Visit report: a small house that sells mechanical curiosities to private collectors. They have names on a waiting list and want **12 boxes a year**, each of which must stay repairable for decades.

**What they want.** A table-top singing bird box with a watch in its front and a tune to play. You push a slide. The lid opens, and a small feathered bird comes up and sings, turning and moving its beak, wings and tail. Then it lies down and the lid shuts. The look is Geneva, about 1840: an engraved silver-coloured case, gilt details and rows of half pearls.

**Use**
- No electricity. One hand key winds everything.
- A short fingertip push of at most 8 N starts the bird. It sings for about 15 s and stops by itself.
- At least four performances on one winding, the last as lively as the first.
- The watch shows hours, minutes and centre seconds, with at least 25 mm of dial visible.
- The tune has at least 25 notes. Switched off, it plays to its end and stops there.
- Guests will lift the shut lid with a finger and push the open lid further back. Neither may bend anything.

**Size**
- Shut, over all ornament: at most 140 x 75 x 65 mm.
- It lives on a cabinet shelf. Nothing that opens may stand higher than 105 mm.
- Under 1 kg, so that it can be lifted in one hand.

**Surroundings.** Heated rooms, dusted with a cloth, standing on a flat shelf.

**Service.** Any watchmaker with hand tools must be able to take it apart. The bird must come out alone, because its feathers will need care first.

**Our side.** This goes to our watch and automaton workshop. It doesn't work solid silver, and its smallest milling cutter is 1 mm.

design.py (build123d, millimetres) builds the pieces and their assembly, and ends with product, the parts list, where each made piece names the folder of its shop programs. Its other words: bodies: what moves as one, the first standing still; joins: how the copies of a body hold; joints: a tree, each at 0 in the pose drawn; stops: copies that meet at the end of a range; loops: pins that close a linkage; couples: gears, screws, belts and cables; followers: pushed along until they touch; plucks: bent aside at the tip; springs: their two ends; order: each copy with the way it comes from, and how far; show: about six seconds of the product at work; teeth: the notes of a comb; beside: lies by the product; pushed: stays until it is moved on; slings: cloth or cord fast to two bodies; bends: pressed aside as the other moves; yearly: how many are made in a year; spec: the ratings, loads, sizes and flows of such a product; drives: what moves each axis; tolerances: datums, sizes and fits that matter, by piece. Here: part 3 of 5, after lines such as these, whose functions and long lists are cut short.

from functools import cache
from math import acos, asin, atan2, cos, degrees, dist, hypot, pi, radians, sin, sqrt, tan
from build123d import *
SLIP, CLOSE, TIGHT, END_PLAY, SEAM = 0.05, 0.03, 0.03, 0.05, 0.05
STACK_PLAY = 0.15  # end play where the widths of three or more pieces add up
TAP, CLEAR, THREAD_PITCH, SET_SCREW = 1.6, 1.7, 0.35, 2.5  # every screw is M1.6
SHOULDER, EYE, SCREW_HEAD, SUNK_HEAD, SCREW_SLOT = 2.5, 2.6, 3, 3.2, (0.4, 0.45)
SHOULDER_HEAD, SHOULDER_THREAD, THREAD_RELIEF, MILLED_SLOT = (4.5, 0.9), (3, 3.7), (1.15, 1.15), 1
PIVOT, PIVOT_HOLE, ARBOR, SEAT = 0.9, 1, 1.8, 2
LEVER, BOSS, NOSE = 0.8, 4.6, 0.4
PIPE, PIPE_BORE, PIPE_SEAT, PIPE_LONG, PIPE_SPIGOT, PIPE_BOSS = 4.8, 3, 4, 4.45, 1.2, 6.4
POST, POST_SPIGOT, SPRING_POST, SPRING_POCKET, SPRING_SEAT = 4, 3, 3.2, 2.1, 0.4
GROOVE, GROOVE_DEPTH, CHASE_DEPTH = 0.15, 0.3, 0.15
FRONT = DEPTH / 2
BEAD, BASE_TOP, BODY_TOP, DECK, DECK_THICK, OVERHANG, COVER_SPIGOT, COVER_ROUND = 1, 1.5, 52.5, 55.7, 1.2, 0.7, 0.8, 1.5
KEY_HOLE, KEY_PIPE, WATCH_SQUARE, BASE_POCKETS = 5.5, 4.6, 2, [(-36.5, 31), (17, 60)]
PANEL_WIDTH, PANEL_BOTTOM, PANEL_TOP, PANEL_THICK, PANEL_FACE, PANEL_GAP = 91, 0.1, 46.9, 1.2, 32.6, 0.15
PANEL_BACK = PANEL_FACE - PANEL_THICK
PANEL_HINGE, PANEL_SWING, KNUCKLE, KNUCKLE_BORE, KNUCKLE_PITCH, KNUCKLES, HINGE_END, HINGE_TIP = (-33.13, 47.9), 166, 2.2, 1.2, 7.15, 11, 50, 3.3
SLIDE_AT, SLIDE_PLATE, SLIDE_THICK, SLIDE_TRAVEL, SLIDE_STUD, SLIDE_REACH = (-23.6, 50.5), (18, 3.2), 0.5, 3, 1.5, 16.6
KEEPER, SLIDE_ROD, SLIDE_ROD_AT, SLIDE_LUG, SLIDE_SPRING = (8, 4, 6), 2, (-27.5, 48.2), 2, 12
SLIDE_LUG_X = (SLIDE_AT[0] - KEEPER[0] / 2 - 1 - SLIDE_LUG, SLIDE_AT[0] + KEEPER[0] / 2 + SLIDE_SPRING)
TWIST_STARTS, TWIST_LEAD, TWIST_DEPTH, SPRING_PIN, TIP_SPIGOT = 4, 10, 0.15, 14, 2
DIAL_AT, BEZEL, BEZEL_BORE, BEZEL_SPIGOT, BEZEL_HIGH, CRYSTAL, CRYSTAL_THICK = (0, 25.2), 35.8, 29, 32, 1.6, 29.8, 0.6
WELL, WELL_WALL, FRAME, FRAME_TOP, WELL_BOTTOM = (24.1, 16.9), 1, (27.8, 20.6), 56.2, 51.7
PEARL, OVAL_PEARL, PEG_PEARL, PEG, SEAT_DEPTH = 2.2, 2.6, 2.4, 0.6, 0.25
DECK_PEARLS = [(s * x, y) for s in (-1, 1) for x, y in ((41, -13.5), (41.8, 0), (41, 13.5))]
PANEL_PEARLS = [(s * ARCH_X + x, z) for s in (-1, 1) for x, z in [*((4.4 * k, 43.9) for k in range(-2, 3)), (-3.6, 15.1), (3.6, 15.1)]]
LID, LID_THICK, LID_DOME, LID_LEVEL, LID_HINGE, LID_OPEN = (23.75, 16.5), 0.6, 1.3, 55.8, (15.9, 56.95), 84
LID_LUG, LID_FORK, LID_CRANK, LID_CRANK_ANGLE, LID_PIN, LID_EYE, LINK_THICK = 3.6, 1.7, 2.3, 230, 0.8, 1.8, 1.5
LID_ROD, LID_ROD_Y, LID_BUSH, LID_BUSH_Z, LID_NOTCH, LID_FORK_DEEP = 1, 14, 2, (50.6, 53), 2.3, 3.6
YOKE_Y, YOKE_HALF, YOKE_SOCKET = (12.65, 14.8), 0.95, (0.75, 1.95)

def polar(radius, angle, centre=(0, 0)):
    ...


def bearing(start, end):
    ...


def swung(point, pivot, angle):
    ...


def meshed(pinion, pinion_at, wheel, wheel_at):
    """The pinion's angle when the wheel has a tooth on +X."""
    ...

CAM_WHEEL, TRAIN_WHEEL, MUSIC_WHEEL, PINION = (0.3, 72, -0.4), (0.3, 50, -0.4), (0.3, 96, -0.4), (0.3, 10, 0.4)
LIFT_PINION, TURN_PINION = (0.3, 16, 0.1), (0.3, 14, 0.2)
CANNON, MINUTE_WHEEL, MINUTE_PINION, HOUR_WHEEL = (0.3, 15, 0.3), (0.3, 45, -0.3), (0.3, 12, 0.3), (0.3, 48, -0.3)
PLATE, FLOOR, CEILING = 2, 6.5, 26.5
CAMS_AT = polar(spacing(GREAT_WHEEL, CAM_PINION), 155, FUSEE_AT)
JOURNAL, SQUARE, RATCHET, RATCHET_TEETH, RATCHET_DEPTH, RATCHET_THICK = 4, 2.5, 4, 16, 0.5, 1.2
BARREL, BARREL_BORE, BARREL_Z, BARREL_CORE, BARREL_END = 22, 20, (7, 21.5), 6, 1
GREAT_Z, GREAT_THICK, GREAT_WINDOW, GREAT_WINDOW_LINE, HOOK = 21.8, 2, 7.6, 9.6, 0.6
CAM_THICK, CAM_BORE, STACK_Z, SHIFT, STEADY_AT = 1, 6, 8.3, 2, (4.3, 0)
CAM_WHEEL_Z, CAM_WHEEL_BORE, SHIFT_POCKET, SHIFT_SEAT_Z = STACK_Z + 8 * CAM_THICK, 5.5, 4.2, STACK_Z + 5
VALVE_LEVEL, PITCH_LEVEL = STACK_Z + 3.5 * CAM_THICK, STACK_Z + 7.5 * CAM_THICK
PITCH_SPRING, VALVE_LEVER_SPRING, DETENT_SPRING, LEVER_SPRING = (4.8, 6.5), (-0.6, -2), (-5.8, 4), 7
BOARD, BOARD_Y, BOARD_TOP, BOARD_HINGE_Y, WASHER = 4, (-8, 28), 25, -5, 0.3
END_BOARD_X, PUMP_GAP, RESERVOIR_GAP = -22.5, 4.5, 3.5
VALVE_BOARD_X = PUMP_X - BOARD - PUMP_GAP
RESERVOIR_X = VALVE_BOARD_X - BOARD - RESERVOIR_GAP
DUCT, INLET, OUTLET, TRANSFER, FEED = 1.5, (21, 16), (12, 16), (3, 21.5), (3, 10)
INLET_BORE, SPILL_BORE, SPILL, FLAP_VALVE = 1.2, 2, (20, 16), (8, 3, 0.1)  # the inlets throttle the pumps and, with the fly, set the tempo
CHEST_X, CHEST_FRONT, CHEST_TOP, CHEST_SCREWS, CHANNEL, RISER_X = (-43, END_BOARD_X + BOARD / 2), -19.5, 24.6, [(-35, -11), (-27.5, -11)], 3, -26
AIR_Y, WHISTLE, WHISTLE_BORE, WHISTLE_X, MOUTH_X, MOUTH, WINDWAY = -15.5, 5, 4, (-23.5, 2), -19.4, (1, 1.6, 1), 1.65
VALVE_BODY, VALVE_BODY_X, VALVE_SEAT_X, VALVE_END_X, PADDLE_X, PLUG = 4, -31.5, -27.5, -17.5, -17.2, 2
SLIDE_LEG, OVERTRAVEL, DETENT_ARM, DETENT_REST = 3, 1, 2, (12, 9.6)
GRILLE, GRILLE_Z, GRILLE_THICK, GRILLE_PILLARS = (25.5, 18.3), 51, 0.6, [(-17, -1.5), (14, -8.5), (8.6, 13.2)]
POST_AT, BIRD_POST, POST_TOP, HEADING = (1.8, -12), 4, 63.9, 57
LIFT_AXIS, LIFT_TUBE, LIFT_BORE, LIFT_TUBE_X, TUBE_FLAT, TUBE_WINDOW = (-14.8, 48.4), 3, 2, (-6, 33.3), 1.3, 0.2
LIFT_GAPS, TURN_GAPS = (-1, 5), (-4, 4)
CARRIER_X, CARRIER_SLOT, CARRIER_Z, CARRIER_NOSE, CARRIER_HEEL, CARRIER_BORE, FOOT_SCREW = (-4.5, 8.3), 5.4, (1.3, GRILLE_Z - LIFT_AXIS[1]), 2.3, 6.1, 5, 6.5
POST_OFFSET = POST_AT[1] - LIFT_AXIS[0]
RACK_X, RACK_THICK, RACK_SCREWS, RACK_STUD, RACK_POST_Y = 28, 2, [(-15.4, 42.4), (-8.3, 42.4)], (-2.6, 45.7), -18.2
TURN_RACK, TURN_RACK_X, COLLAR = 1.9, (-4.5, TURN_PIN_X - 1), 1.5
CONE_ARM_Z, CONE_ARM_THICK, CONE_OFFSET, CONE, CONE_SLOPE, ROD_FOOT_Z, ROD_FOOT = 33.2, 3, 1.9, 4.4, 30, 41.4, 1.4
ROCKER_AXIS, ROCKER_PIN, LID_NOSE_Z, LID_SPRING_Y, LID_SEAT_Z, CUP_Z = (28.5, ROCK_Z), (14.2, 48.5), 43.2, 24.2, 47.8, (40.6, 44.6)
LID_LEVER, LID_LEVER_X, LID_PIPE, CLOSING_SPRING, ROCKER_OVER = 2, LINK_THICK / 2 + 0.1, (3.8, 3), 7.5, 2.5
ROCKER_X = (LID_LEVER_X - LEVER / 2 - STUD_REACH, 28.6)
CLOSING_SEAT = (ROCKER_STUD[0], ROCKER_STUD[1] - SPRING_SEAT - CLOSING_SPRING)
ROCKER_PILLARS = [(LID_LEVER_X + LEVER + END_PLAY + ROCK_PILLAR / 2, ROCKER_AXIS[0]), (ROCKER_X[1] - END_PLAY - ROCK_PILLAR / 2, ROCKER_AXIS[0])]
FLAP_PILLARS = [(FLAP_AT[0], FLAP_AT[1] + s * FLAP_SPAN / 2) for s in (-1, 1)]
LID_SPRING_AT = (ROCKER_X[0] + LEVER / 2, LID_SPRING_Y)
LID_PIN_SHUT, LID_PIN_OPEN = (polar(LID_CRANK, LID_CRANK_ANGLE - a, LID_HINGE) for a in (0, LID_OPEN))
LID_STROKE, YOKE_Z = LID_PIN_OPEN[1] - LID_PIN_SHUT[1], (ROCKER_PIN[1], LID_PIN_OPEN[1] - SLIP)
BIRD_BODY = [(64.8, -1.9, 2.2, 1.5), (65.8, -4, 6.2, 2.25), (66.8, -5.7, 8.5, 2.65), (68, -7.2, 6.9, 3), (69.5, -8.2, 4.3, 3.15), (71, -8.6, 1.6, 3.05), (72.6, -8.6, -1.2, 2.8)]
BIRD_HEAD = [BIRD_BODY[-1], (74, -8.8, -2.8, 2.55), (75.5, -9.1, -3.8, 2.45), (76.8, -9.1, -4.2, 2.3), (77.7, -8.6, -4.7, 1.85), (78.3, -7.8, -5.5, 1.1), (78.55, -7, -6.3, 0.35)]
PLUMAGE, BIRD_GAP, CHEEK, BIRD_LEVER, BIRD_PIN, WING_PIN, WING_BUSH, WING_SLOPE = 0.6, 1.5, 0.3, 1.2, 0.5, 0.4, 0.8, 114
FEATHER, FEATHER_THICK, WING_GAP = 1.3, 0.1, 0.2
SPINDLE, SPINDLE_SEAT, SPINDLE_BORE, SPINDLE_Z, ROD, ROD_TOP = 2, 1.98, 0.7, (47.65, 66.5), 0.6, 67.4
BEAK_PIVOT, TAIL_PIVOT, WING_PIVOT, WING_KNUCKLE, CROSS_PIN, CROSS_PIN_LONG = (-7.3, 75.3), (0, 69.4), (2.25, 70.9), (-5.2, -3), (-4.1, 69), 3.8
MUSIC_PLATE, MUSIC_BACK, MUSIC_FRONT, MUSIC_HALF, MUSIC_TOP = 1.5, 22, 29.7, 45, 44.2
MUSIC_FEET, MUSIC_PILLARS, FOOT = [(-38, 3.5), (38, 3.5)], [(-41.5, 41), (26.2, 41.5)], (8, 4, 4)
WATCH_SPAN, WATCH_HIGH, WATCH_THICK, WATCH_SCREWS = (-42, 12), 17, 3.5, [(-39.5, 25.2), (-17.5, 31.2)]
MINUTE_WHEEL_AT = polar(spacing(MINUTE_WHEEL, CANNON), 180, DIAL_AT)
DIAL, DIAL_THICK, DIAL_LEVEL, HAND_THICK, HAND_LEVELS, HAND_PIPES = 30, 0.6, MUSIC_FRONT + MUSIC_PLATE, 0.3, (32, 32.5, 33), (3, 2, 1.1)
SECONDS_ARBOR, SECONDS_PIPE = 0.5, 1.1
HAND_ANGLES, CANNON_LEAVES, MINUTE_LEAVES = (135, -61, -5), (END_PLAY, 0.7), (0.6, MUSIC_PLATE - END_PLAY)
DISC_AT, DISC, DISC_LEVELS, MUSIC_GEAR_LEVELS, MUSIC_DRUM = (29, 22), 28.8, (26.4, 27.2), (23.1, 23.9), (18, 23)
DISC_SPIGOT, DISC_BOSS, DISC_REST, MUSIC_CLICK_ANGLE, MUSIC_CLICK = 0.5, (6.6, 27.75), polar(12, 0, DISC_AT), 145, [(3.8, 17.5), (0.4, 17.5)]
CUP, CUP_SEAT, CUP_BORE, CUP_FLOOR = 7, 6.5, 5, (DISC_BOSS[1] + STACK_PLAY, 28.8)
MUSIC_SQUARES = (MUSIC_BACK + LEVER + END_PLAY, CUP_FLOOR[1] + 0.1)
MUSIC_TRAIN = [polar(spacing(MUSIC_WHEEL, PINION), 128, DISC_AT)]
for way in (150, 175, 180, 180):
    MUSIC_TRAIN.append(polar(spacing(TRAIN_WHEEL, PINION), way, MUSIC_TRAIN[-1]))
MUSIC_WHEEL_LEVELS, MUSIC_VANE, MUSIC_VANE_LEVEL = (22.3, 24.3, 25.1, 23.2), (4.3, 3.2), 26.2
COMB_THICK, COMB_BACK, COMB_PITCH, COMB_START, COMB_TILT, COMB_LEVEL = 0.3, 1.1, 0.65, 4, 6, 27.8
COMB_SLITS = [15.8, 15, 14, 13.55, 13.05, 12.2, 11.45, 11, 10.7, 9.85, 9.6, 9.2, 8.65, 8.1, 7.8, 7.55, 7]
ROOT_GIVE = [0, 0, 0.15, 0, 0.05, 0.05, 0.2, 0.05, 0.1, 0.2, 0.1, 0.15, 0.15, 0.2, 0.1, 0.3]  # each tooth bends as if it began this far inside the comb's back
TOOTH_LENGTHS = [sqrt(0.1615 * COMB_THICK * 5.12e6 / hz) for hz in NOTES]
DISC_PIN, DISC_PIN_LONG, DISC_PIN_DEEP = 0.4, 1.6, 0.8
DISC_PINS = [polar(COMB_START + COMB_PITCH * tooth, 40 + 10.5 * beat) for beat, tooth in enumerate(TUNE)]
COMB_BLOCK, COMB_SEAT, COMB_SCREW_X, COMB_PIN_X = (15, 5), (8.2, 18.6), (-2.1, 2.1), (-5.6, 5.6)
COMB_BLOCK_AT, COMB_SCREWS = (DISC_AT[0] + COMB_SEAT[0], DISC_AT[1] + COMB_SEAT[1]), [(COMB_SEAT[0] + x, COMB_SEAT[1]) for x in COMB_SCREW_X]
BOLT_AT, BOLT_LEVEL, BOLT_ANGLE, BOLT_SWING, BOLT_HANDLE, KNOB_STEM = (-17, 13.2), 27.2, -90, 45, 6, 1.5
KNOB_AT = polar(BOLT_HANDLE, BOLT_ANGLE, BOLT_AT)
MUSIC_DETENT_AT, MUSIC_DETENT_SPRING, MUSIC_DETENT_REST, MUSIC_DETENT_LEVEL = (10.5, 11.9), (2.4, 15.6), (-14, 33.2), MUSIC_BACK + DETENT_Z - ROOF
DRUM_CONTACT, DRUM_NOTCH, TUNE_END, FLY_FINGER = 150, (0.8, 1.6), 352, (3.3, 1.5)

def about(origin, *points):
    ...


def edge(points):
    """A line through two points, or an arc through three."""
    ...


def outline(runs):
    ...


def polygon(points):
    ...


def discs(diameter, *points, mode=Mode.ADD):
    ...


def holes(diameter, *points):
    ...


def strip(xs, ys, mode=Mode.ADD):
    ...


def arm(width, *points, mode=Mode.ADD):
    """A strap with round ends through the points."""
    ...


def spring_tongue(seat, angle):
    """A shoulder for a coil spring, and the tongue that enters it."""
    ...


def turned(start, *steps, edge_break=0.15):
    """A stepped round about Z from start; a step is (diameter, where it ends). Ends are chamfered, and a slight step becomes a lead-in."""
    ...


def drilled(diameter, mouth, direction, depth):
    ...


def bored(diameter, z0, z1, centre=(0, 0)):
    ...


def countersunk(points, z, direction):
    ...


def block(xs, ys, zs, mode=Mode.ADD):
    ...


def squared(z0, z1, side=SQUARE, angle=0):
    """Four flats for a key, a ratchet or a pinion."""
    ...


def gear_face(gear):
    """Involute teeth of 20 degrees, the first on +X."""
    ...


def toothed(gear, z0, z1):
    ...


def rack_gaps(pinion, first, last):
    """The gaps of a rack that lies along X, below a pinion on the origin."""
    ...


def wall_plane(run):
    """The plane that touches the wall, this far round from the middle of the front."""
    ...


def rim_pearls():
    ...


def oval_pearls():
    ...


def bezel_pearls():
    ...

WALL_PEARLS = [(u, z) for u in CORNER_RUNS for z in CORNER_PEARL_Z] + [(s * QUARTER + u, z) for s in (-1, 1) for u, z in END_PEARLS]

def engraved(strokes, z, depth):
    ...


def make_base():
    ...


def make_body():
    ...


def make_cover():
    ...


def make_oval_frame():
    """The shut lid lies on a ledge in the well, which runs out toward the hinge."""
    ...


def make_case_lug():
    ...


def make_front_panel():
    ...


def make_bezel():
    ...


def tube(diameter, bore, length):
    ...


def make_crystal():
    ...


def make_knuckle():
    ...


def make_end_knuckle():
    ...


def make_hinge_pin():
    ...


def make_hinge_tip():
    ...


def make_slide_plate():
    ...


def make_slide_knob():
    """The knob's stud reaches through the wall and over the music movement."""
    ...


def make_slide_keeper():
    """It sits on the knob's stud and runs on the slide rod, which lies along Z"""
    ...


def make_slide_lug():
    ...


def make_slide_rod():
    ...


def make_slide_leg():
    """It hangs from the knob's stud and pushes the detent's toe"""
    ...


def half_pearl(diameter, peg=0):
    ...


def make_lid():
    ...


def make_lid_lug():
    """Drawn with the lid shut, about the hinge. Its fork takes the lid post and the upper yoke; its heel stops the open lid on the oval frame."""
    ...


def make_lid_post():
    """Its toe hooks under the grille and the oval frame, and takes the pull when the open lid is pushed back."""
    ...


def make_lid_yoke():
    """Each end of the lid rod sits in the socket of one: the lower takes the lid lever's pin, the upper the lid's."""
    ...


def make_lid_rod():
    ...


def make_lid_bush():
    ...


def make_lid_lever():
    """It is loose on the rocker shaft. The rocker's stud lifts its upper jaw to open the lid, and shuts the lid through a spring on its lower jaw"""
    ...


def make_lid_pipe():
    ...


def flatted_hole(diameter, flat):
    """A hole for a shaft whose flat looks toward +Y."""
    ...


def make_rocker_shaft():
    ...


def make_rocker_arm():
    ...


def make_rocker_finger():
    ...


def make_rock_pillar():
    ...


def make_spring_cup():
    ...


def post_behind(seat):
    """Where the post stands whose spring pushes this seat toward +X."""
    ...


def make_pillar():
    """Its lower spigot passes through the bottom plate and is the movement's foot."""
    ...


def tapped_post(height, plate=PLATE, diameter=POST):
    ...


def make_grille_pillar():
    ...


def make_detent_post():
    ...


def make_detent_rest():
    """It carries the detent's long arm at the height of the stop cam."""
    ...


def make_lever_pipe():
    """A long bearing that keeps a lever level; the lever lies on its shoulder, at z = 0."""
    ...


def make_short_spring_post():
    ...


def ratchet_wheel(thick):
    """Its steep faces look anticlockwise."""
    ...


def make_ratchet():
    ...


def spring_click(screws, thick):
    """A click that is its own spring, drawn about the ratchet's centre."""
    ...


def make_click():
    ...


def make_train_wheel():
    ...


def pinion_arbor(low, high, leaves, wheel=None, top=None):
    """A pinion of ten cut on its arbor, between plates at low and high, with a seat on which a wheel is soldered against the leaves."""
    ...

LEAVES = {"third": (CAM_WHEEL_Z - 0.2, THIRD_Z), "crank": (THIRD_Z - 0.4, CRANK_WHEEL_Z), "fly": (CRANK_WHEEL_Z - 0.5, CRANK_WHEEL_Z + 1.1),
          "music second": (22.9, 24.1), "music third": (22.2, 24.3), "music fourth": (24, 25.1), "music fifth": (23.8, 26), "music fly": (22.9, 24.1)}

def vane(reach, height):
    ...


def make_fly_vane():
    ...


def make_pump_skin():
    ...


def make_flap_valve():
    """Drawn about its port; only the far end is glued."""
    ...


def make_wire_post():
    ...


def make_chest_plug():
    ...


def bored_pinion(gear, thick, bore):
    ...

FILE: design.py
def make_lift_tube():
    """The carrier's hollow arbor: the turn rack slides in it and meets its pinion through the window."""
    with BuildPart() as arbor:
        turned(LIFT_TUBE_X[0], (LIFT_TUBE, LIFT_TUBE_X[1]), edge_break=0)
        bored(LIFT_BORE, *LIFT_TUBE_X)
        block((TUBE_WINDOW, 2), (-2, 2), (POST_AT[0] - CARRIER_SLOT / 2, POST_AT[0] + CARRIER_SLOT / 2), Mode.SUBTRACT)
        block((TUBE_FLAT, 2), (-2, 2), (RACK_X, LIFT_TUBE_X[1]), Mode.SUBTRACT)
    return arbor.part


def make_lift_pinion():
    with BuildPart() as pinion:
        with BuildSketch():
            add(gear_face(LIFT_PINION))
            flatted_hole(LIFT_TUBE, TUBE_FLAT)
        extrude(amount=RACK_THICK)
    return pinion.part


def make_carrier():
    """The finished bird drops in with its post, pinion first, and one screw holds it."""
    (low, high), (left, right) = CARRIER_Z, CARRIER_X
    with BuildPart() as carrier:
        with BuildSketch(Plane.XY.offset(left)):
            discs(2 * CARRIER_NOSE)
            add(polygon([polar(CARRIER_NOSE, 135), polar(CARRIER_NOSE, -60), (CARRIER_HEEL, 0.3), (CARRIER_HEEL, high), (0, high)]))
            holes(LIFT_TUBE + SEAM)
        extrude(amount=right - left)
        block((-4, 7), (-4, low), (-CARRIER_SLOT / 2, CARRIER_SLOT / 2), Mode.SUBTRACT)
        drilled(CARRIER_BORE, (POST_OFFSET, low, 0), (0, 1, 0), high)
        drilled(TAP, (POST_OFFSET, high, FOOT_SCREW), (0, -1, 0), 6)
    return carrier.part


def make_turn_rack():
    with BuildPart() as rack:
        turned(TURN_RACK_X[0], (TURN_RACK, TURN_RACK_X[1] - 0.5), edge_break=0)
        plane = Plane((POST_OFFSET, 0, POST_AT[0]), x_dir=(0, 0, 1), z_dir=(0, 1, 0))
        extrude([plane * gap for gap in rack_gaps(TURN_PINION, *TURN_GAPS)], TURN_RACK, both=True, mode=Mode.SUBTRACT)
    return rack.part


def make_rack_collar():
    with BuildPart() as collar:
        turned(0, (3.8, COLLAR))
        bored(TURN_RACK + SEAM, 0, COLLAR - 0.5)
    return collar.part


def make_turn_pinion():
    return bored_pinion(TURN_PINION, 2, SPINDLE_SEAT)




def make_bird_post():
    low, high = (LIFT_AXIS[1] + z for z in CARRIER_Z)
    with BuildPart() as post:
        turned(low, (CARRIER_BORE - CLOSE, high), (BIRD_POST, 59.1), (BIRD_POST - 0.3, 59.6), (BIRD_POST, POST_TOP), edge_break=0)
        fillet(post.edges().sort_by(Axis.Z)[-1], 0.5)
        chamfer(post.edges().sort_by(Axis.Z)[0], 0.15)
        bored(SPINDLE + 0.1, low, POST_TOP)
        drilled(0.5, (0, 0, 60.4), (*polar(1, -115), 0), BIRD_POST)  # oil hole
    return post.part


def make_post_foot():
    with BuildPart() as foot:
        with BuildSketch():
            discs(5.8)
            arm(3.4, (0, 0), (FOOT_SCREW, 0))
            holes(BIRD_POST + SEAM)
            holes(CLEAR, (FOOT_SCREW, 0))
        extrude(amount=LEVER)
    return foot.part


def make_spindle():
    with BuildPart() as spindle:
        turned(SPINDLE_Z[0], (SPINDLE, SPINDLE_Z[1]), edge_break=0)
        bored(SPINDLE_BORE, *SPINDLE_Z)
        for side in (-1, 1):
            block((-2, 2), (side * BIRD_GAP / 2, side * 2), (POST_TOP + END_PLAY, SPINDLE_Z[1]), Mode.SUBTRACT)
    return spindle.part


def make_push_rod():
    return tube(ROD, 0, ROD_TOP - ROD_FOOT_Z)


def make_rod_foot():
    with BuildPart() as foot:
        Sphere(ROD_FOOT / 2)
        turned(0, (ROD_FOOT, 1), edge_break=0)
        bored(ROD + SEAM, 0, 1)
    return foot.part


CHEEK_SHAPE = [(-1, POST_TOP + END_PLAY), (1, POST_TOP + END_PLAY), (1, 66.4), (2.6, 67), (2.6, 68.6), (0.4, 70.4), (-3.2, 72.4), (-5.4, 75.2), (-6, 76.3), (-7.6, 76.3),
               (-7.95, 75.4), (-7.6, 72.6), (-7.5, 71), (-7, 69.4), (-4.2, 66.8), (-1, 66.2)]


def make_bird_cheek():
    with BuildPart() as cheek:
        with BuildSketch():
            add(polygon(CHEEK_SHAPE))
            arm(1, (CROSS_PIN[0], CROSS_PIN[1] - 0.1), (CROSS_PIN[0], CROSS_PIN[1] + 0.6), mode=Mode.SUBTRACT)
            holes(BIRD_PIN + SEAM, BEAK_PIVOT, TAIL_PIVOT)
        extrude(amount=CHEEK)
    return cheek.part


def make_bird_keel():
    """It spaces the cheeks, and shows as a stripe down throat and breast."""
    front = [(x, z) for z, x, *_ in (*BIRD_BODY[1:], BIRD_HEAD[1])]
    with BuildPart() as keel:
        extrude(polygon([*front, (-7.2, 74), (-7, 72.6), (-6.8, 71), (-6.3, 69.4), (-3.6, 66.9)]), BIRD_GAP)
    return keel.part


BEAK_TAIL, TAIL_FINGER = (BEAK_PIVOT[0] + 1.1, BEAK_PIVOT[1]), (5, 66.7)


def make_lifter():
    """It rides on the rod: its fork works the beak, its cross pin the wings and its finger the tail"""
    low, (x, z) = SPINDLE_Z[1] + END_PLAY, BEAK_TAIL
    with BuildPart() as lifter:
        with BuildSketch():
            strip((-0.9, 0.9), (low, 68))
            arm(0.7, (-0.7, 67.6), CROSS_PIN, (-5.4, 72.5), (-5.65, 74.5))
            arm(0.6, (0.7, 67), TAIL_FINGER)
            discs(1.5, CROSS_PIN)
            strip((x - 0.3, x + 0.95), (z - 0.9, z + 0.8))
            strip((x - 0.4, x + 0.4), (z - 0.35, z + 0.35), Mode.SUBTRACT)
            strip((-(ROD + SEAM) / 2, (ROD + SEAM) / 2), (low, ROD_TOP), Mode.SUBTRACT)
            holes(BIRD_PIN + SEAM, CROSS_PIN)
        extrude(amount=BIRD_LEVER)
    return lifter.part


def make_lower_beak():
    with BuildPart() as beak:
        with BuildSketch():
            discs(1.3)
            arm(0.5, (0, 0), (1.1, 0))
            discs(0.6, (1.1, 0))
            add(polygon(about(BEAK_PIVOT, (-7.4, 75.8), (-8.7, 76.35), (-10.8, 76.35), (-10.8, 76.1), (-9, 75.6), (-7.6, 74.9))))
            holes(BIRD_PIN + SLIP)
        extrude(amount=BIRD_LEVER)
    return beak.part


def make_upper_beak():
    with BuildPart() as beak:
        for x, wide, high in ((-8.4, BIRD_GAP, 0.9), (-9.3, BIRD_GAP, 0.9), (-11, 0.7, 0.4)):
            with BuildSketch(Plane.YZ.offset(x)):
                with Locations((0, 76.45 + high / 2)):
                    RectangleRounded(wide, high, high / 3)
        loft(ruled=True)
    return beak.part


def make_tail_lever():
    rest = TAIL_FINGER[1] + 0.6
    with BuildPart() as lever:
        with BuildSketch():
            discs(1.4)
            arm(0.6, *about(TAIL_PIVOT, TAIL_PIVOT, (4.9, rest), (5.5, rest), (9.6, 66.1)))
            strip((9.5, 11), (65.8 - TAIL_PIVOT[1], 66.4 - TAIL_PIVOT[1]))
            holes(BIRD_PIN + 0.1)
        extrude(amount=BIRD_LEVER)
    return lever.part


def make_tail():
    with BuildPart() as tail:
        for x, z, wide, high in ((9.3, 66.2, 1.4, 1), (11, 65.9, 1.5, 0.95), (14, 65.2, 1.35, 0.6), (17, 64.5, 0.5, 0.32)):
            with BuildSketch(Plane.YZ.offset(x)):
                with Locations((0, z)):
                    Ellipse(wide, high)
        loft()
        block((9, 11), (-(BIRD_LEVER + SEAM) / 2, (BIRD_LEVER + SEAM) / 2), (65.8, 68), Mode.SUBTRACT)
    return tail.part


@cache
def plumage(rows, grow=0.0, ends=(0, 0)):
    """The bird's form through level ovals, grown or shrunk; ends shifts its first and last level."""
    rows = [(z + (ends[0] if k == 0 else ends[1] if k == len(rows) - 1 else 0), *rest) for k, (z, *rest) in enumerate(rows)]
    ovals = [(z, front - grow, back + (1.7 if back > -2 else 1.1) * grow, half + grow) for z, front, back, half in rows]
    return Solid.make_loft([Wire(Edge.make_ellipse((b - a) / 2, min(half, (b - a) / 2 - 0.01), Plane(((a + b) / 2, 0, z)))) for z, a, b, half in ovals])


def shell(side):
    body, (x0, x1), (y, z) = tuple(BIRD_BODY), WING_KNUCKLE, WING_PIVOT
    seat = BIRD_GAP / 2 + CHEEK
    with BuildPart() as room:
        add(plumage(body[1:], -PLUMAGE, (0, 0.1)))
        block((x0 - 1.2, x1 + 1.2), (side * seat, side * 4), (z - 0.9, z + 0.9), Mode.SUBTRACT)
    with BuildPart() as half:
        add(plumage(body))
        add(room.part, mode=Mode.SUBTRACT)
        block((-12, 12), (side * 0.02, -side * 5), (60, 80), Mode.SUBTRACT)
        block((-12, -3), (-(BIRD_GAP + SEAM) / 2, (BIRD_GAP + SEAM) / 2), (65.7, 80), Mode.SUBTRACT)
        block((5, 12), (-0.85, 0.85), (65.9, 68.5), Mode.SUBTRACT)
        block((-1.15, 1.15), (-seat, seat), (60, 67), Mode.SUBTRACT)
        block((x0 - 0.2, x1 + 0.2), (0, side * 5), (z - 2.6, z + 1.15), Mode.SUBTRACT)
        drilled(WING_PIN, (-10, side * y, z), (1, 0, 0), 14)
    return half.part


def make_left_shell():
    return shell(-1)


def make_right_shell():
    return shell(1)

def make_bird_head():
    with BuildPart() as head:
        add(plumage(tuple(BIRD_HEAD)))
        add(plumage(tuple(BIRD_HEAD[:-2]), -PLUMAGE, (-0.1, -0.1)), mode=Mode.SUBTRACT)
        block((-12, -7), (-(BIRD_GAP + SEAM) / 2, (BIRD_GAP + SEAM) / 2), (70, 77.35), Mode.SUBTRACT)
        block((-8.05, -5), (-1.1, 1.1), (70, 76.4), Mode.SUBTRACT)
        with Locations((-7.3, -1.95, 76.9), (-7.3, 1.95, 76.9)):
            Sphere(0.4)
    return head.part


def wing(side):
    """The blade lies on the flank; the cross pin slides up the slope of its lug and swings it out."""
    body, (x0, x1), (y, z) = tuple(BIRD_BODY), WING_KNUCKLE, WING_PIVOT
    touch = (CROSS_PIN_LONG / 2, CROSS_PIN[1] + BIRD_PIN / 2)
    lug = [polar(1.1, WING_SLOPE, touch), polar(-0.65, WING_SLOPE, touch), (3.2, 68.6), (3.3, z), (y, z + 0.5)]
    feather = outline([((-5.2, 71.4), (-5.8, 69.8), (-4, 68)), ((-4, 68), (1, 67.1), (6.4, 67.3)), ((6.4, 67.3), (2.6, 69.7), (-1.5, 71.4)), ((-1.5, 71.4), (-5.2, 71.4))])
    with BuildPart() as piece:
        add(plumage(body, WING_GAP + PLUMAGE))
        extrude(Plane.XZ.offset(-side * 0.8) * feather, -side * 5, mode=Mode.INTERSECT)
        add(plumage(body, WING_GAP), mode=Mode.SUBTRACT)
        with BuildSketch(Plane.YZ.offset(x0)):
            add(polygon([(side * u, v) for u, v in lug]))
            discs(1.8, (side * y, z))
            holes(WING_BUSH + SEAM, (side * y, z))
        extrude(amount=x1 - x0)
    return piece.part


def make_wing_bush():
    return tube(WING_BUSH, WING_PIN + SLIP, WING_KNUCKLE[1] - WING_KNUCKLE[0])


def make_left_wing():
    return wing(-1)


def make_right_wing():
    return wing(1)


def feathers(lines, rows, ground, side):
    """A patch of small feathers, trimmed and laid over each other on the bird's form, grown by ground."""
    with BuildSketch() as vanes:
        for root, tip in lines:
            middle = polar(dist(root, tip) / 2, bearing(root, tip), root)
            left, right = (polar(FEATHER / 2, bearing(root, tip) + a, middle) for a in (90, -90))
            add(outline([(root, left, tip), (tip, right, root)]))
    with BuildPart() as patch:
        extrude(Plane.XZ * vanes.sketch, -side * 5)
        add(plumage(tuple(rows), ground + FEATHER_THICK), mode=Mode.INTERSECT)
        add(plumage(tuple(rows), ground), mode=Mode.SUBTRACT)
    return patch.part


# ---------------------------------------------------------------- Watch and music behind the dial

MUSIC_SCREWS = [*MUSIC_FEET, *MUSIC_PILLARS]
MUSIC_CLICK_SCREWS = [polar(hypot(*p), bearing((0, 0), p) + MUSIC_CLICK_ANGLE, DISC_AT) for p in MUSIC_CLICK]
COMB_PINS = [(COMB_BLOCK_AT[0] + x, COMB_BLOCK_AT[1]) for x in COMB_PIN_X]
COMB_PLACE = Location((*DISC_AT, COMB_LEVEL), (COMB_TILT, 0, 0))


def music_outline():
    with Locations((0, (BASE_TOP + 0.1 + MUSIC_TOP) / 2)):
        RectangleRounded(2 * MUSIC_HALF, MUSIC_TOP - BASE_TOP - 0.1, 1.5)


def make_music_plate():
    with BuildPart() as plate:
        with BuildSketch():
            music_outline()
            for centre, wide, high in (((-31.5, 22), 19, 29), ((-3.5, 24.8), 31, 11), ((-4, 8.5), 10, 8), ((33, 11.5), 17, 9), ((33, 30.5), 15, 8), ((18.8, 22), 8, 16)):
                with Locations(centre):
                    RectangleRounded(wide, high, 3, mode=Mode.SUBTRACT)
            arm(6, (POST_AT[0], MUSIC_TOP), (POST_AT[0], MUSIC_TOP - 2), mode=Mode.SUBTRACT)  # the foot of the bird's rod swings through here
            slot = [polar(BOLT_HANDLE, BOLT_ANGLE + 1 + (BOLT_SWING - 2) * t, BOLT_AT) for t in (0, 0.5, 1)]
            SlotArc(edge(slot), KNOB_STEM + 0.2, mode=Mode.SUBTRACT)
            holes(SQUARE, DISC_AT)
            holes(POST_SPIGOT, BOLT_AT, MUSIC_DETENT_AT)
            holes(SEAT, *COMB_PINS, DISC_REST, MUSIC_DETENT_REST, post_behind(MUSIC_DETENT_SPRING))
            holes(PIVOT_HOLE, *MUSIC_TRAIN)
            holes(CLEAR, *MUSIC_SCREWS, COMB_BLOCK_AT)
            holes(TAP, *MUSIC_CLICK_SCREWS)
        extrude(amount=MUSIC_PLATE)
        countersunk([*MUSIC_SCREWS, COMB_BLOCK_AT], 0, 1)
    return plate.part


def make_pierced_plate():
    """It carries the watch and the dial, and the front pivots of the music train."""
    with BuildPart() as plate:
        with BuildSketch():
            music_outline()
            arm(15.6, DIAL_AT, MINUTE_WHEEL_AT, mode=Mode.SUBTRACT)
            arm(9, (-32, DIAL_AT[1]), (-24, DIAL_AT[1]), mode=Mode.SUBTRACT)
            arm(9.2, (KNOB_AT[0] - 4, 7.8), (KNOB_AT[0] + 8, 7.8), mode=Mode.SUBTRACT)  # room for a fingertip on each side of the music's knob
            with Locations(DISC_AT):
                add(polygon([(0.5, 23), (0.5, 14.4), (3, 14.4), (13.5, 6.1), (17, 6.1), (17, 23)]), mode=Mode.SUBTRACT)  # the comb's back stands in this corner
            with Locations(DISC_AT), PolarLocations(8.2, 8):
                Ellipse(3.4, 1.7, mode=Mode.SUBTRACT)
            with Locations((-35, 10.5)), GridLocations(6, 0, 2, 1):
                Ellipse(3.6, 1.7, rotation=60, mode=Mode.SUBTRACT)
            holes(CUP_SEAT, DISC_AT)
            holes(PIVOT_HOLE, *MUSIC_TRAIN)
            holes(CLEAR, *MUSIC_SCREWS, *WATCH_SCREWS)
        extrude(amount=MUSIC_PLATE)
        countersunk([*MUSIC_SCREWS, *WATCH_SCREWS], MUSIC_PLATE, -1)
    return plate.part


def make_music_foot():
    wide, high, screw = FOOT
    with BuildPart() as foot:
        block(((screw - wide) / 2, (screw + wide) / 2), (-high / 2, high / 2), (MUSIC_BACK, MUSIC_FRONT))
        bored(TAP, MUSIC_BACK, MUSIC_FRONT)
        drilled(TAP, (screw, -high / 2, (MUSIC_BACK + MUSIC_FRONT) / 2), (0, 1, 0), high)
    return foot.part


def make_music_pillar():
    with BuildPart() as pillar:
        turned(MUSIC_BACK, (3.6, MUSIC_FRONT))
        bored(TAP, MUSIC_BACK, MUSIC_FRONT)
    return pillar.part


MUSIC_SPRING_LEVEL = (MUSIC_GEAR_LEVELS[1] + DISC_LEVELS[0] - DISC_SPIGOT) / 2


def make_music_barrel():
    """The notch in its drum comes to the detent when the tune has ended."""
    (back, floor), (bore, drum), (deep, wide) = MUSIC_GEAR_LEVELS, MUSIC_DRUM, DRUM_NOTCH
    with BuildPart() as barrel:
        toothed(MUSIC_WHEEL, back, floor)
        turned(back, (drum, DISC_LEVELS[0]))
        bored(bore, floor, DISC_LEVELS[0])
        bored(5, back, floor)
        drilled(0.8, (drum / 2 + 0.5, 0, MUSIC_SPRING_LEVEL), (-1, 0, 0), 4)
        with BuildSketch(Plane.XY.offset(floor + 0.1)):
            with PolarLocations(drum / 2, 1, DRUM_CONTACT + TUNE_END):
                RectangleRounded(2 * deep, wide, 0.5)
        extrude(amount=DISC_LEVELS[0] - floor, mode=Mode.SUBTRACT)
    return barrel.part


def make_music_disc():
    back, face = DISC_LEVELS
    with BuildPart() as disc:
        turned(back - DISC_SPIGOT, (MUSIC_DRUM[0] + TIGHT, back), (DISC, face), DISC_BOSS, edge_break=0.1)
        bored(5, MUSIC_BACK, MUSIC_FRONT)
        with BuildSketch(Plane.XY.offset(face)):
            discs(DISC_PIN + SEAM, *DISC_PINS)
        extrude(amount=-DISC_PIN_DEEP, mode=Mode.SUBTRACT)
    return disc.part


def make_music_arbor():
    """It runs in the music plate and the winding cup; the ratchet lies captive on its rear square."""
    end = MUSIC_BACK - MUSIC_PLATE + 0.1
    with BuildPart() as arbor:
        turned(end, (SQUARE - CLOSE, MUSIC_BACK), (5 - CLOSE, MUSIC_GEAR_LEVELS[1] + STACK_PLAY), (BARREL_CORE, DISC_LEVELS[0] - DISC_SPIGOT),
               (5 - CLOSE, CUP_FLOOR[0] - END_PLAY), (JOURNAL - CLOSE, DIAL_LEVEL - 0.2))
        squared(end, MUSIC_SQUARES[0])
        squared(MUSIC_SQUARES[1], DIAL_LEVEL)
        drilled(0.8, (*polar(-BARREL_CORE / 2, -MUSIC_CLICK_ANGLE), MUSIC_SPRING_LEVEL), (*polar(1, -MUSIC_CLICK_ANGLE), 0), 1)
    return arbor.part


def make_music_ratchet():
    return ratchet_wheel(LEVER)


def make_music_click():
    return spring_click(MUSIC_CLICK, LEVER)


def make_winding_cup():
    """The music arbor's front bearing, and the guide for the key."""
    with BuildPart() as cup:
        turned(CUP_FLOOR[0], (CUP, MUSIC_FRONT), (CUP_SEAT - SEAM, DIAL_LEVEL))
        bored(JOURNAL, *CUP_FLOOR)
        bored(CUP_BORE, CUP_FLOOR[1], DIAL_LEVEL)
    return cup.part


def make_disc_rest():
    """It stands behind the barrel where the comb presses, so that the disc cannot give way."""
    with BuildPart() as rest:
        turned(MUSIC_BACK - MUSIC_PLATE, (SEAT - SEAM, MUSIC_BACK), (3, MUSIC_GEAR_LEVELS[0] - CLOSE))
    return rest.part


def make_music_second_pinion():
    return pinion_arbor(MUSIC_BACK, MUSIC_FRONT, LEAVES["music second"], MUSIC_WHEEL_LEVELS[0])


def make_music_third_pinion():
    return pinion_arbor(MUSIC_BACK, MUSIC_FRONT, LEAVES["music third"], MUSIC_WHEEL_LEVELS[1])


def make_music_fourth_pinion():
    return pinion_arbor(MUSIC_BACK, MUSIC_FRONT, LEAVES["music fourth"], MUSIC_WHEEL_LEVELS[2])


def make_music_fifth_pinion():
    return pinion_arbor(MUSIC_BACK, MUSIC_FRONT, LEAVES["music fifth"], MUSIC_WHEEL_LEVELS[3])


def make_music_fly_pinion():
    return pinion_arbor(MUSIC_BACK, MUSIC_FRONT, LEAVES["music fly"])


def make_music_vane():
    return vane(*MUSIC_VANE)


def comb_roots():
    """Where each thin tooth meets the thick back."""
    return [(COMB_START + COMB_PITCH * k, length - ROOT_GIVE[k]) for k, length in enumerate(TOOTH_LENGTHS)]


def comb_slits():
    """(x, length) of the cut between each tooth and the next."""
    return [(COMB_START + COMB_PITCH * (k + 0.5), length) for k, length in enumerate(COMB_SLITS[1:-1])]


def comb_field():
    """The part of the comb that is milled thin."""
    roots = comb_roots()
    return [(-1, -2), (18, -2), (18, roots[-1][1]), *roots[::-1], (-1, roots[0][1])]


def comb_blank():
    first, last, (bass, *_, treble) = COMB_START, comb_roots()[-1][0], COMB_SLITS
    half, top = (COMB_PITCH - GROOVE) / 2, COMB_SEAT[1] + COMB_BLOCK[1] / 2
    left, right = (COMB_SEAT[0] + s * COMB_BLOCK[0] / 2 for s in (-1, 1))
    return [(first - half, 0), (last + half, 0), (last + half, treble), (right, treble), (right, top), (left, top), (left, bass), (first - half, bass)]


def make_comb():
    """Sixteen teeth on a thick back, each stoned to its note. The dowels' holes are reamed through comb, block and music plate once these are screwed together."""
    plate = Plane(COMB_PLACE.inverse())
    with BuildPart() as comb:
        with BuildSketch():
            add(polygon(comb_blank()))
            for x, length in comb_slits():
                strip((x - GROOVE / 2, x + GROOVE / 2), (0, length), Mode.SUBTRACT)
            holes(CLEAR, *COMB_SCREWS)
        extrude(amount=COMB_BACK)
        extrude(Pos(0, 0, COMB_THICK) * polygon(comb_field()), COMB_BACK, mode=Mode.SUBTRACT)
        countersunk(COMB_SCREWS, COMB_BACK, -1)
        for pin in COMB_PINS:
            drilled(SEAT, plate.from_local_coords((*pin, MUSIC_BACK)), plate.z_dir, 12)
    return comb.part


def make_comb_block():
    """It is stoned or shimmed at fitting until the pins lift the teeth alike"""
    face = Plane(Pos(-COMB_BLOCK_AT[0], -COMB_BLOCK_AT[1]) * COMB_PLACE)
    with BuildPart() as piece:
        with BuildSketch(Plane.XY.offset(MUSIC_BACK)):
            Rectangle(*COMB_BLOCK)
            holes(SEAT, *about(COMB_BLOCK_AT, *COMB_PINS))
        extrude(amount=10)
        split(bisect_by=face, keep=Keep.BOTTOM)
        bored(TAP, MUSIC_BACK, MUSIC_BACK + 3.3)
        for screw in COMB_SCREWS:
            drilled(TAP, face.from_local_coords(screw), -face.z_dir, 3.6)
    return piece.part


def make_bolt_post():
    return tapped_post(BOLT_LEVEL - MUSIC_BACK, MUSIC_PLATE)


def make_music_bolt():
    """Hanging straight down, it holds the detent out and the music plays. Swung aside, it lets the tune run to its end."""
    with BuildPart() as bolt:
        with BuildSketch():
            discs(6)
            arm(3.6, (0, 0), (BOLT_HANDLE, 0))
            holes(2.1)
            holes(SEAT, (BOLT_HANDLE, 0))
        extrude(amount=LEVER)
    return bolt.part


def make_music_knob():
    with BuildPart() as knob:
        turned(MUSIC_BACK - 1.2, (KNOB_STEM, BOLT_LEVEL), (SEAT - SEAM, BOLT_LEVEL + LEVER), (4, DIAL_LEVEL), edge_break=0.3)
    return knob.part


def make_music_detent():
    """When its blade falls into the drum's notch, its long arm catches the fly's finger. The knob's stem bears on its tail."""
    disc, fly, seat, knob = about(MUSIC_DETENT_AT, DISC_AT, MUSIC_TRAIN[4], MUSIC_DETENT_SPRING, KNOB_AT)
    blade, clear, tail = MUSIC_DRUM[1] / 2 + 0.15, FLY_FINGER[0] + 0.8, knob[1] - (KNOB_STEM + DETENT_ARM) / 2
    catch = bearing(fly, (0, 0)) - degrees(acos(FLY_FINGER[0] / hypot(*fly)))
    with BuildPart() as detent:
        with BuildSketch():
            discs(BOSS)
            arm(DETENT_ARM, polar(blade + 2.6, DRUM_CONTACT, disc), (0, 0), polar(4, catch + 90, polar(clear + 0.8, catch, fly)))
            arm(DETENT_ARM, (0, 0), (tail, tail), (knob[0] - 1, tail))
            with Locations(Location(disc, DRUM_CONTACT)):
                strip((blade, blade + 2.6), (-0.3, 0.3))
            with Locations(Location(fly, catch)):
                strip((clear, clear + 1.6), (0, 4))
            strip((seat[0], seat[0] + 4), (seat[1] - 1.2, seat[1] + 1.2))
            spring_tongue(seat, 180)
            holes(EYE)
        extrude(amount=LEVER)
    return detent.part


def make_fly_finger():
    reach, thick = FLY_FINGER
    with BuildPart() as finger:
        with BuildSketch():
            discs(3.2)
            Rectangle(2 * reach, 0.8)
            holes(ARBOR + SEAM)
        extrude(amount=thick)
    return finger.part


def winding_key():
    """A bought cross key: one pipe fits the squares of bird and music, the other the watch's."""
    with BuildPart() as key:
        turned(-18, (KEY_PIPE, 18), edge_break=0.3)
        Cylinder(KEY_PIPE / 2 - 0.01, 26, rotation=(90, 0, 0))
        for square, span in ((SQUARE, (14, 18)), (WATCH_SQUARE, (-18, -14))):
            half = (square + SLIP) / 2
            block((-half, half), (-half, half), span, Mode.SUBTRACT)
    return key.part


def make_watch_movement():
    """A form movement, ordered to these sizes from a watch-movement maker: pillar plate, barrel, train, balance and bridges, with the winding square and the minute wheel's stud in front."""
    left, right = WATCH_SPAN
    with BuildPart() as watch:
        with BuildSketch():
            with Locations(((left + right) / 2, 0)):
                RectangleRounded(right - left, WATCH_HIGH, 4)
        extrude(amount=-1.2)
        with BuildSketch(Plane.XY.offset(-1.2)):
            for diameter, x in ((14, -29), (9, -17), (8, -8), (7, 0), (7.4, 7.8)):
                discs(diameter, (x, 0))
            holes(6, (7.8, 0))
            arm(0.7, (4.4, 0), (11.2, 0))
        extrude(amount=-1.5)
        with BuildSketch(Plane.XY.offset(-1.2)):
            for x, side in ((-29, 1), (-29, -1), (-17, -1), (-8, 1), (0, -1), (7.8, 1)):
                arm(2.6, (x, 0), (x, side * 6.6))
            discs(4, *about(DIAL_AT, *WATCH_SCREWS))
        extrude(amount=1.2 - WATCH_THICK)
        extrude(Pos(-29, 0) * Face.make_rect(WATCH_SQUARE, WATCH_SQUARE), 1.4)
        add(Solid.make_cylinder(PIVOT / 2, 1.4, Plane((MINUTE_WHEEL_AT[0], 0, 0))))
        bored(1.25, -2, 0)
        bored(0.55, -3.2, 0)
        for screw in about(DIAL_AT, *WATCH_SCREWS):
            bored(TAP, -WATCH_THICK, 0, screw)
    return watch.part


def make_cannon_pinion():
    with BuildPart() as pinion:
        turned(END_PLAY, (2.3, HAND_LEVELS[1] - MUSIC_FRONT), (HAND_PIPES[1] + TIGHT, HAND_LEVELS[1] + HAND_THICK + 0.1 - MUSIC_FRONT), edge_break=0.05)
        toothed(CANNON, *CANNON_LEAVES)
        bored(1.2, 0, 4)
    return pinion.part


def make_minute_pinion():
    with BuildPart() as pinion:
        turned(END_PLAY, (SEAT - SEAM, MINUTE_LEAVES[0]), edge_break=0.05)
        toothed(MINUTE_PINION, *MINUTE_LEAVES)
        bored(PIVOT_HOLE, 0, 2)
    return pinion.part


def make_minute_wheel():
    return bored_pinion(MINUTE_WHEEL, 0.4, SEAT)


def make_hour_wheel():
    return bored_pinion(HOUR_WHEEL, 0.5, 3.5)


def make_hour_pipe():
    with BuildPart() as pipe:
        turned(0.75, (3.5 - SEAM, 1.25), (4.6, MUSIC_PLATE - END_PLAY), (3.4, HAND_LEVELS[0] - MUSIC_FRONT), (HAND_PIPES[0] + TIGHT, HAND_LEVELS[0] + HAND_THICK + 0.1 - MUSIC_FRONT), edge_break=0.05)
        bored(2.4, 0, 4)
    return pipe.part


def dial_ticks():
    minutes = [[polar(r, 6 * k) for r in (12.9, 13.6)] for k in range(60)]
    return minutes + [[swung((r, side), (0, 0), 30 * k) for r in (9.9, 12.2)] for k in range(12) for side in (-0.25, 0.25)]


def make_dial():
    with BuildPart() as dial:
        with BuildSketch():
            discs(DIAL)
            holes(3.7)
        extrude(amount=DIAL_THICK)
        engraved(dial_ticks(), DIAL_THICK, GROOVE_DEPTH)
    return dial.part


def hand(pipe, boss, half, bob=None):
    """half: one side of the blade as (distance, half width); bob: (distance, length, width) of an oval on it."""
    with BuildPart() as piece:
        with BuildSketch():
            discs(boss)
            add(polygon([*((x, -y) for x, y in half), *half[::-1]]))
            if bob:
                with Locations((bob[0], 0)):
                    Ellipse(bob[1] / 2, bob[2] / 2)
            holes(pipe)
        extrude(amount=HAND_THICK)
    return piece.part


def make_hour_hand():
    return hand(HAND_PIPES[0], 4.1, [(0, 0.2), (5, 0.2), (6.5, 0.8), (7.8, 0.25), (9.6, 0.1)], (5.8, 2.8, 2))


def make_minute_hand():
    return hand(HAND_PIPES[1], 3.2, [(0, 0.3), (13, 0.12)])


def make_seconds_pipe():
    return tube(HAND_PIPES[2] - SEAM, SECONDS_ARBOR + SEAM, SECONDS_PIPE)


def make_seconds_hand():
    return hand(HAND_PIPES[2], 1.8, [(-3.6, 0.15), (13, 0.1)], (-3.7, 1.2, 0.7))


# ---------------------------------------------------------------- Coil springs, screws and pins

# (wire, outside diameter, active coils, free length, fitted length)
SPRINGS = {
    "lever": (0.2, 2, 12, 10.5, LEVER_SPRING),
    "shift": (0.4, 3.8, 12, 16.7, SHIFT_SEAT_Z + SHIFT - FLOOR),  # 3.8 to 5.5 N, against 2.4 N of friction under full drive
    "slide": (0.35, 3, 16, 18.3, SLIDE_SPRING),  # 3.2 to 4.8 N
    "valve": (0.15, 2.2, 16, 16, VALVE_SEAT_X - 1 - CHEST_X[0] - PLUG),
    "lift": (0.25, 2, 22, 16.5, RACK_STUD[0] - RACK_POST_Y - 2 * SPRING_SEAT),
    "turn": (0.2, 2.6, 14, 13, TURN_RACK_X[1] - COLLAR - LIFT_TUBE_X[1]),
    "lid": (0.3, 2, 14, 10.2, LID_SEAT_Z - CUP_Z[0]),
    "closing": (0.3, 2, 13, 8.9, CLOSING_SPRING),  # 2.3 N mm on the shut lid, twice its weight
    "rod": (0.1, 1.2, 16, 6.2, SPINDLE_Z[0] - ROD_FOOT_Z - 1),
}


def coil(name):
    wire, outside, *_, fitted = SPRINGS[name]
    return tube(outside, outside - 2 * wire, fitted)


def make_lever_spring():
    return coil("lever")


def make_shift_spring():
    return coil("shift")


def make_slide_spring():
    return coil("slide")


def make_valve_spring():
    return coil("valve")


def make_lift_spring():
    return coil("lift")


def make_turn_spring():
    return coil("turn")


def make_lid_spring():
    return coil("lid")


def make_closing_spring():
    return coil("closing")


def make_rod_spring():
    return coil("rod")


def slotted(top, wide=SCREW_SLOT[0], deep=SCREW_SLOT[1]):
    block((-3, 3), (-wide / 2, wide / 2), (top - deep, top), Mode.SUBTRACT)


def screw(length, head=(SCREW_HEAD, 1.1)):
    """A bought screw whose thread runs down from z = 0."""
    with BuildPart() as piece:
        turned(-length, (TAP, 0), head)
        slotted(head[1])
    return piece.part


def shoulder_screw(length, diameter=SHOULDER, shank=SHOULDER_THREAD[0], head=SHOULDER_HEAD[0]):
    (neck, relief), high = THREAD_RELIEF, SHOULDER_HEAD[1]
    with BuildPart() as piece:
        turned(-shank, (TAP, -relief), (neck, 0), (diameter, length), (head, length + high))
        slotted(length + high, MILLED_SLOT)  # as wide as the smallest end mill
    return piece.part


def make_lever_screw():
    return shoulder_screw(LEVER + 2 * END_PLAY)


def make_pitch_screw():
    return shoulder_screw(PIPE_LONG + PIPE_SPIGOT + END_PLAY, PIPE_BORE - CLOSE)


def make_rack_screw():
    return shoulder_screw(RACK_THICK + 2 * END_PLAY, head=3.8)


def make_board_screw():
    return shoulder_screw(BOARD_TOP - FLOOR + 0.3, SEAT, SHOULDER_THREAD[1])


def make_bolt_screw():
    return shoulder_screw(LEVER + 0.5, SEAT)


def make_lid_pin():
    return tube(LID_PIN, 0, LID_LUG)


def make_cross_pin():
    return tube(BIRD_PIN, 0, CROSS_PIN_LONG)


def make_bird_pin():
    return tube(BIRD_PIN, 0, BIRD_GAP + 2 * CHEEK)


def make_wing_pin():
    return tube(WING_PIN, 0, 4.5)


def make_disc_pin():
    return tube(DISC_PIN, 0, DISC_PIN_LONG)


def sunk_screw(length):
    with BuildPart() as piece:
        turned(-length, (TAP, -0.2))
        add(Solid.make_cone(SUNK_HEAD / 2, 0, SUNK_HEAD / 2, Plane((0, 0, 0), z_dir=(0, 0, -1))))
        slotted(0)
    return piece.part


def set_screw(length):
    with BuildPart() as piece:
        turned(-length, (TAP, 0))
        with BuildSketch():
            RegularPolygon(0.35, 6, major_radius=False)
        extrude(amount=-0.8, mode=Mode.SUBTRACT)
    return piece.part


def nut():
    with BuildPart() as piece:
        with BuildSketch():
            RegularPolygon(1.6, 6, major_radius=False)
            holes(TAP)
        extrude(amount=1.3)
    return piece.part


def curved_washer(diameter, bore, foil, height):
    """Drawn as the screw's head flattens it."""
    under, over = ([(-diameter / 2, z), (0, z + height - foil), (diameter / 2, z)] for z in (0, foil))
    with BuildPart() as washer:
        extrude(Plane.XZ * outline([under, (under[2], over[2]), over[::-1], (over[0], under[0])]), diameter, both=True)
        add(tube(diameter - 0.02, bore, height), mode=Mode.INTERSECT)
    return washer.part


def dowel(diameter, length):
    with BuildPart() as pin:
        turned(0, (diameter, length), edge_break=diameter / 10)
    return pin.part


# ---------------------------------------------------------------- Assembly


def at(point=(0, 0), z=0, angle=0):
    return Location((*point, z), (0, 0, angle))


def front(point=(0, 0), level=0, angle=0):
    """Seen from the front: point is (x, height), and the piece's Z looks at the viewer."""
    return Plane.XZ.location * at(point, level, angle)


def side(point=(0, 0), x=0, angle=0):
    """Seen from the right: point is (y, height), and the piece's Z looks to the right."""
    return Plane.YZ.location * at(point, x, angle)


FLIP = Rot(180, 0, 0)
BIRD = at(POST_AT, 0, HEADING)
STACK = at(CAMS_AT, SHIFT)
MUSIC_ANGLES = [meshed(PINION, b, wheel, a) for a, b, wheel in zip([DISC_AT, *MUSIC_TRAIN], MUSIC_TRAIN, [MUSIC_WHEEL, *[TRAIN_WHEEL] * 4])]
MUSIC_REAR, GREAT_TOP, GRILLE_TOP = MUSIC_BACK - MUSIC_PLATE, GREAT_Z + GREAT_THICK, GRILLE_Z + GRILLE_THICK
WHISTLE_AT, VALVE_AT = (AIR_Y, PITCH_LEVEL), (AIR_Y, FEED[1])
FLAP_VALVES = [(INLET, END_BOARD_X - BOARD / 2 - FLAP_VALVE[2], 180), (INLET, VALVE_BOARD_X + BOARD / 2, 180),
               *((p, VALVE_BOARD_X - BOARD / 2 - FLAP_VALVE[2], 0) for p in (OUTLET, TRANSFER)), (SPILL, RESERVOIR_X + BOARD / 2, 180)]

if __name__ == "__main__":
    pearl, oval_pearl, peg_pearl = half_pearl(PEARL), half_pearl(OVAL_PEARL), half_pearl(PEG_PEARL, 0.9)
    short_screw, cock_screw, stack_screw, chest_screw, wide_screw, flush_screw = screw(3), screw(4), screw(16), screw(20), screw(3, (5, 1)), sunk_screw(4)
    lever_screw, rack_screw, board_screw, wire_post, spring_pin = make_lever_screw(), make_rack_screw(), make_board_screw(), make_wire_post(), dowel(KNUCKLE_BORE + TIGHT, SPRING_PIN)
    lug, knuckle, end_knuckle, hinge_tip, pillar = make_case_lug(), make_knuckle(), make_end_knuckle(), make_hinge_tip(), make_pillar()
    ratchet, click, train_wheel, fly_vane, music_vane = make_ratchet(), make_click(), make_train_wheel(), make_fly_vane(), make_music_vane()
    rock_pillar, grille_pillar, short_post, lever_spring = make_rock_pillar(), make_grille_pillar(), make_short_spring_post(), make_lever_spring()
    pump_skin, flap_valve, chest_plug, cheek, music_foot, music_pillar = make_pump_skin(), make_flap_valve(), make_chest_plug(), make_bird_cheek(), make_music_foot(), make_music_pillar()
    lid_pin, bird_pin, wing_pin, disc_pin, washer = make_lid_pin(), make_bird_pin(), make_wing_pin(), make_disc_pin(), tube(5, 2.2, WASHER)
    wing_bush, board_nut, grub_screw, lever_pipe, slide_lug = make_wing_bush(), nut(), set_screw(SET_SCREW), make_lever_pipe(), make_slide_lug()
    detent_post, detent_rest, comb_pin, lid_yoke = make_detent_post(), make_detent_rest(), dowel(2, 10), make_lid_yoke()

    assembly = Compound(children=[
        at() * make_base(),  # Base-1
        at() * make_body(),  # Body-1
        at() * make_cover(),  # Cover-1
        at() * make_oval_frame(),  # Oval frame-1
        *[at(z=BASE_TOP, angle=a) * lug for a in (0, 180)],  # Case lug
        front(level=PANEL_BACK) * make_front_panel(),  # Front panel-1
        front(DIAL_AT, PANEL_FACE) * make_bezel(),  # Bezel-1
        front(DIAL_AT, PANEL_FACE + BEZEL_HIGH - CRYSTAL_THICK) * make_crystal(),  # Crystal-1
        *[side(PANEL_HINGE, (k - KNUCKLES / 2) * KNUCKLE_PITCH + 0.05) * knuckle for k in range(KNUCKLES)],  # Knuckle
        *[side(PANEL_HINGE, s * HINGE_END) * Rot(90 + 90 * s, 0, 0) * end_knuckle for s in (-1, 1)],  # End knuckle
        *[side(PANEL_HINGE, s * HINGE_END) * Rot(90 - 90 * s, 0, 0) * hinge_tip for s in (-1, 1)],  # Hinge tip
        side(PANEL_HINGE, TIP_SPIGOT + SPRING_PIN + END_PLAY - HINGE_END) * make_hinge_pin(),  # Hinge pin-1
        *[side(PANEL_HINGE, s * (HINGE_END - TIP_SPIGOT)) * Rot(90 + 90 * s, 0, 0) * spring_pin for s in (-1, 1)],  # Coiled pin
        front(SLIDE_AT, FRONT + END_PLAY) * make_slide_plate(),  # Slide plate-1
        front(SLIDE_AT, 0, 15) * make_slide_knob(),  # Slide knob-1
        side(SLIDE_ROD_AT, SLIDE_AT[0]) * make_slide_keeper(),  # Slide keeper-1
        *[side(SLIDE_ROD_AT, x) * slide_lug for x in SLIDE_LUG_X],  # Slide lug
        side(SLIDE_ROD_AT, SLIDE_LUG_X[0]) * make_slide_rod(),  # Slide rod-1
        side(SLIDE_ROD_AT, SLIDE_LUG_X[1] - SLIDE_SPRING) * make_slide_spring(),  # Slide spring-1

        front(SLIDE_AT, SLIDE_REACH) * make_slide_leg(),  # Slide leg-1
        *[at(p, DECK - SEAT_DEPTH) * pearl for p in rim_pearls()],  # Pearl
        *[front(DIAL_AT, PANEL_FACE + BEZEL_HIGH - SEAT_DEPTH) * at(p) * pearl for p in bezel_pearls()],  # Pearl
        *[at(p, FRAME_TOP - SEAT_DEPTH / 2) * oval_pearl for p in oval_pearls()],  # Oval pearl
        *[front(p, PANEL_FACE) * peg_pearl for p in PANEL_PEARLS],  # Peg pearl
        *[at(p, DECK) * peg_pearl for p in DECK_PEARLS],  # Peg pearl
        *[wall_plane(u).location * Pos(0, z) * peg_pearl for u, z in WALL_PEARLS],  # Peg pearl
        Location((0, *LID_HINGE), (-LID_OPEN, 0, 0)) * Pos(0, -LID_HINGE[0], LID_LEVEL - LID_HINGE[1]) * make_lid(),  # Lid-1
        side(LID_HINGE, 0, -LID_OPEN) * make_lid_lug(),  # Lid lug-1
        side(LID_HINGE, -LINK_THICK / 2) * make_lid_post(),  # Lid post-1
        side((0, YOKE_Z[0])) * FLIP * lid_yoke,  # Lid yoke-1
        side((0, YOKE_Z[1])) * lid_yoke,  # Lid yoke-2
        at((0, LID_ROD_Y), YOKE_Z[0] + YOKE_SOCKET[0]) * make_lid_rod(),  # Lid rod-1
        at((0, LID_ROD_Y), LID_BUSH_Z[0]) * make_lid_bush(),  # Lid bush-1
        side(ROCKER_AXIS, LID_LEVER_X) * make_lid_lever(),  # Lid lever-1
        side(ROCKER_AXIS) * make_lid_pipe(),  # Lid pipe-1
        at((LID_LEVER_X + LEVER / 2, CLOSING_SEAT[0]), CLOSING_SEAT[1]) * make_closing_spring(),  # Closing spring-1
        *[side(p, -LID_LUG / 2) * lid_pin for p in (LID_HINGE, LID_PIN_OPEN, ROCKER_PIN)],  # Lid pin
        side(ROCKER_AXIS, ROCKER_X[0]) * make_rocker_shaft(),  # Rocker shaft-1
        side(ROCKER_AXIS, ROCKER_X[0]) * make_rocker_arm(),  # Rocker arm-1
        side(ROCKER_AXIS, ROCKER_X[1]) * make_rocker_finger(),  # Rocker finger-1
        *[at(p) * rock_pillar for p in ROCKER_PILLARS],  # Rock pillar
        *[at(p, 0, 90) * rock_pillar for p in FLAP_PILLARS],  # Rock pillar
        at(LID_SPRING_AT) * make_spring_cup(),  # Spring cup-1
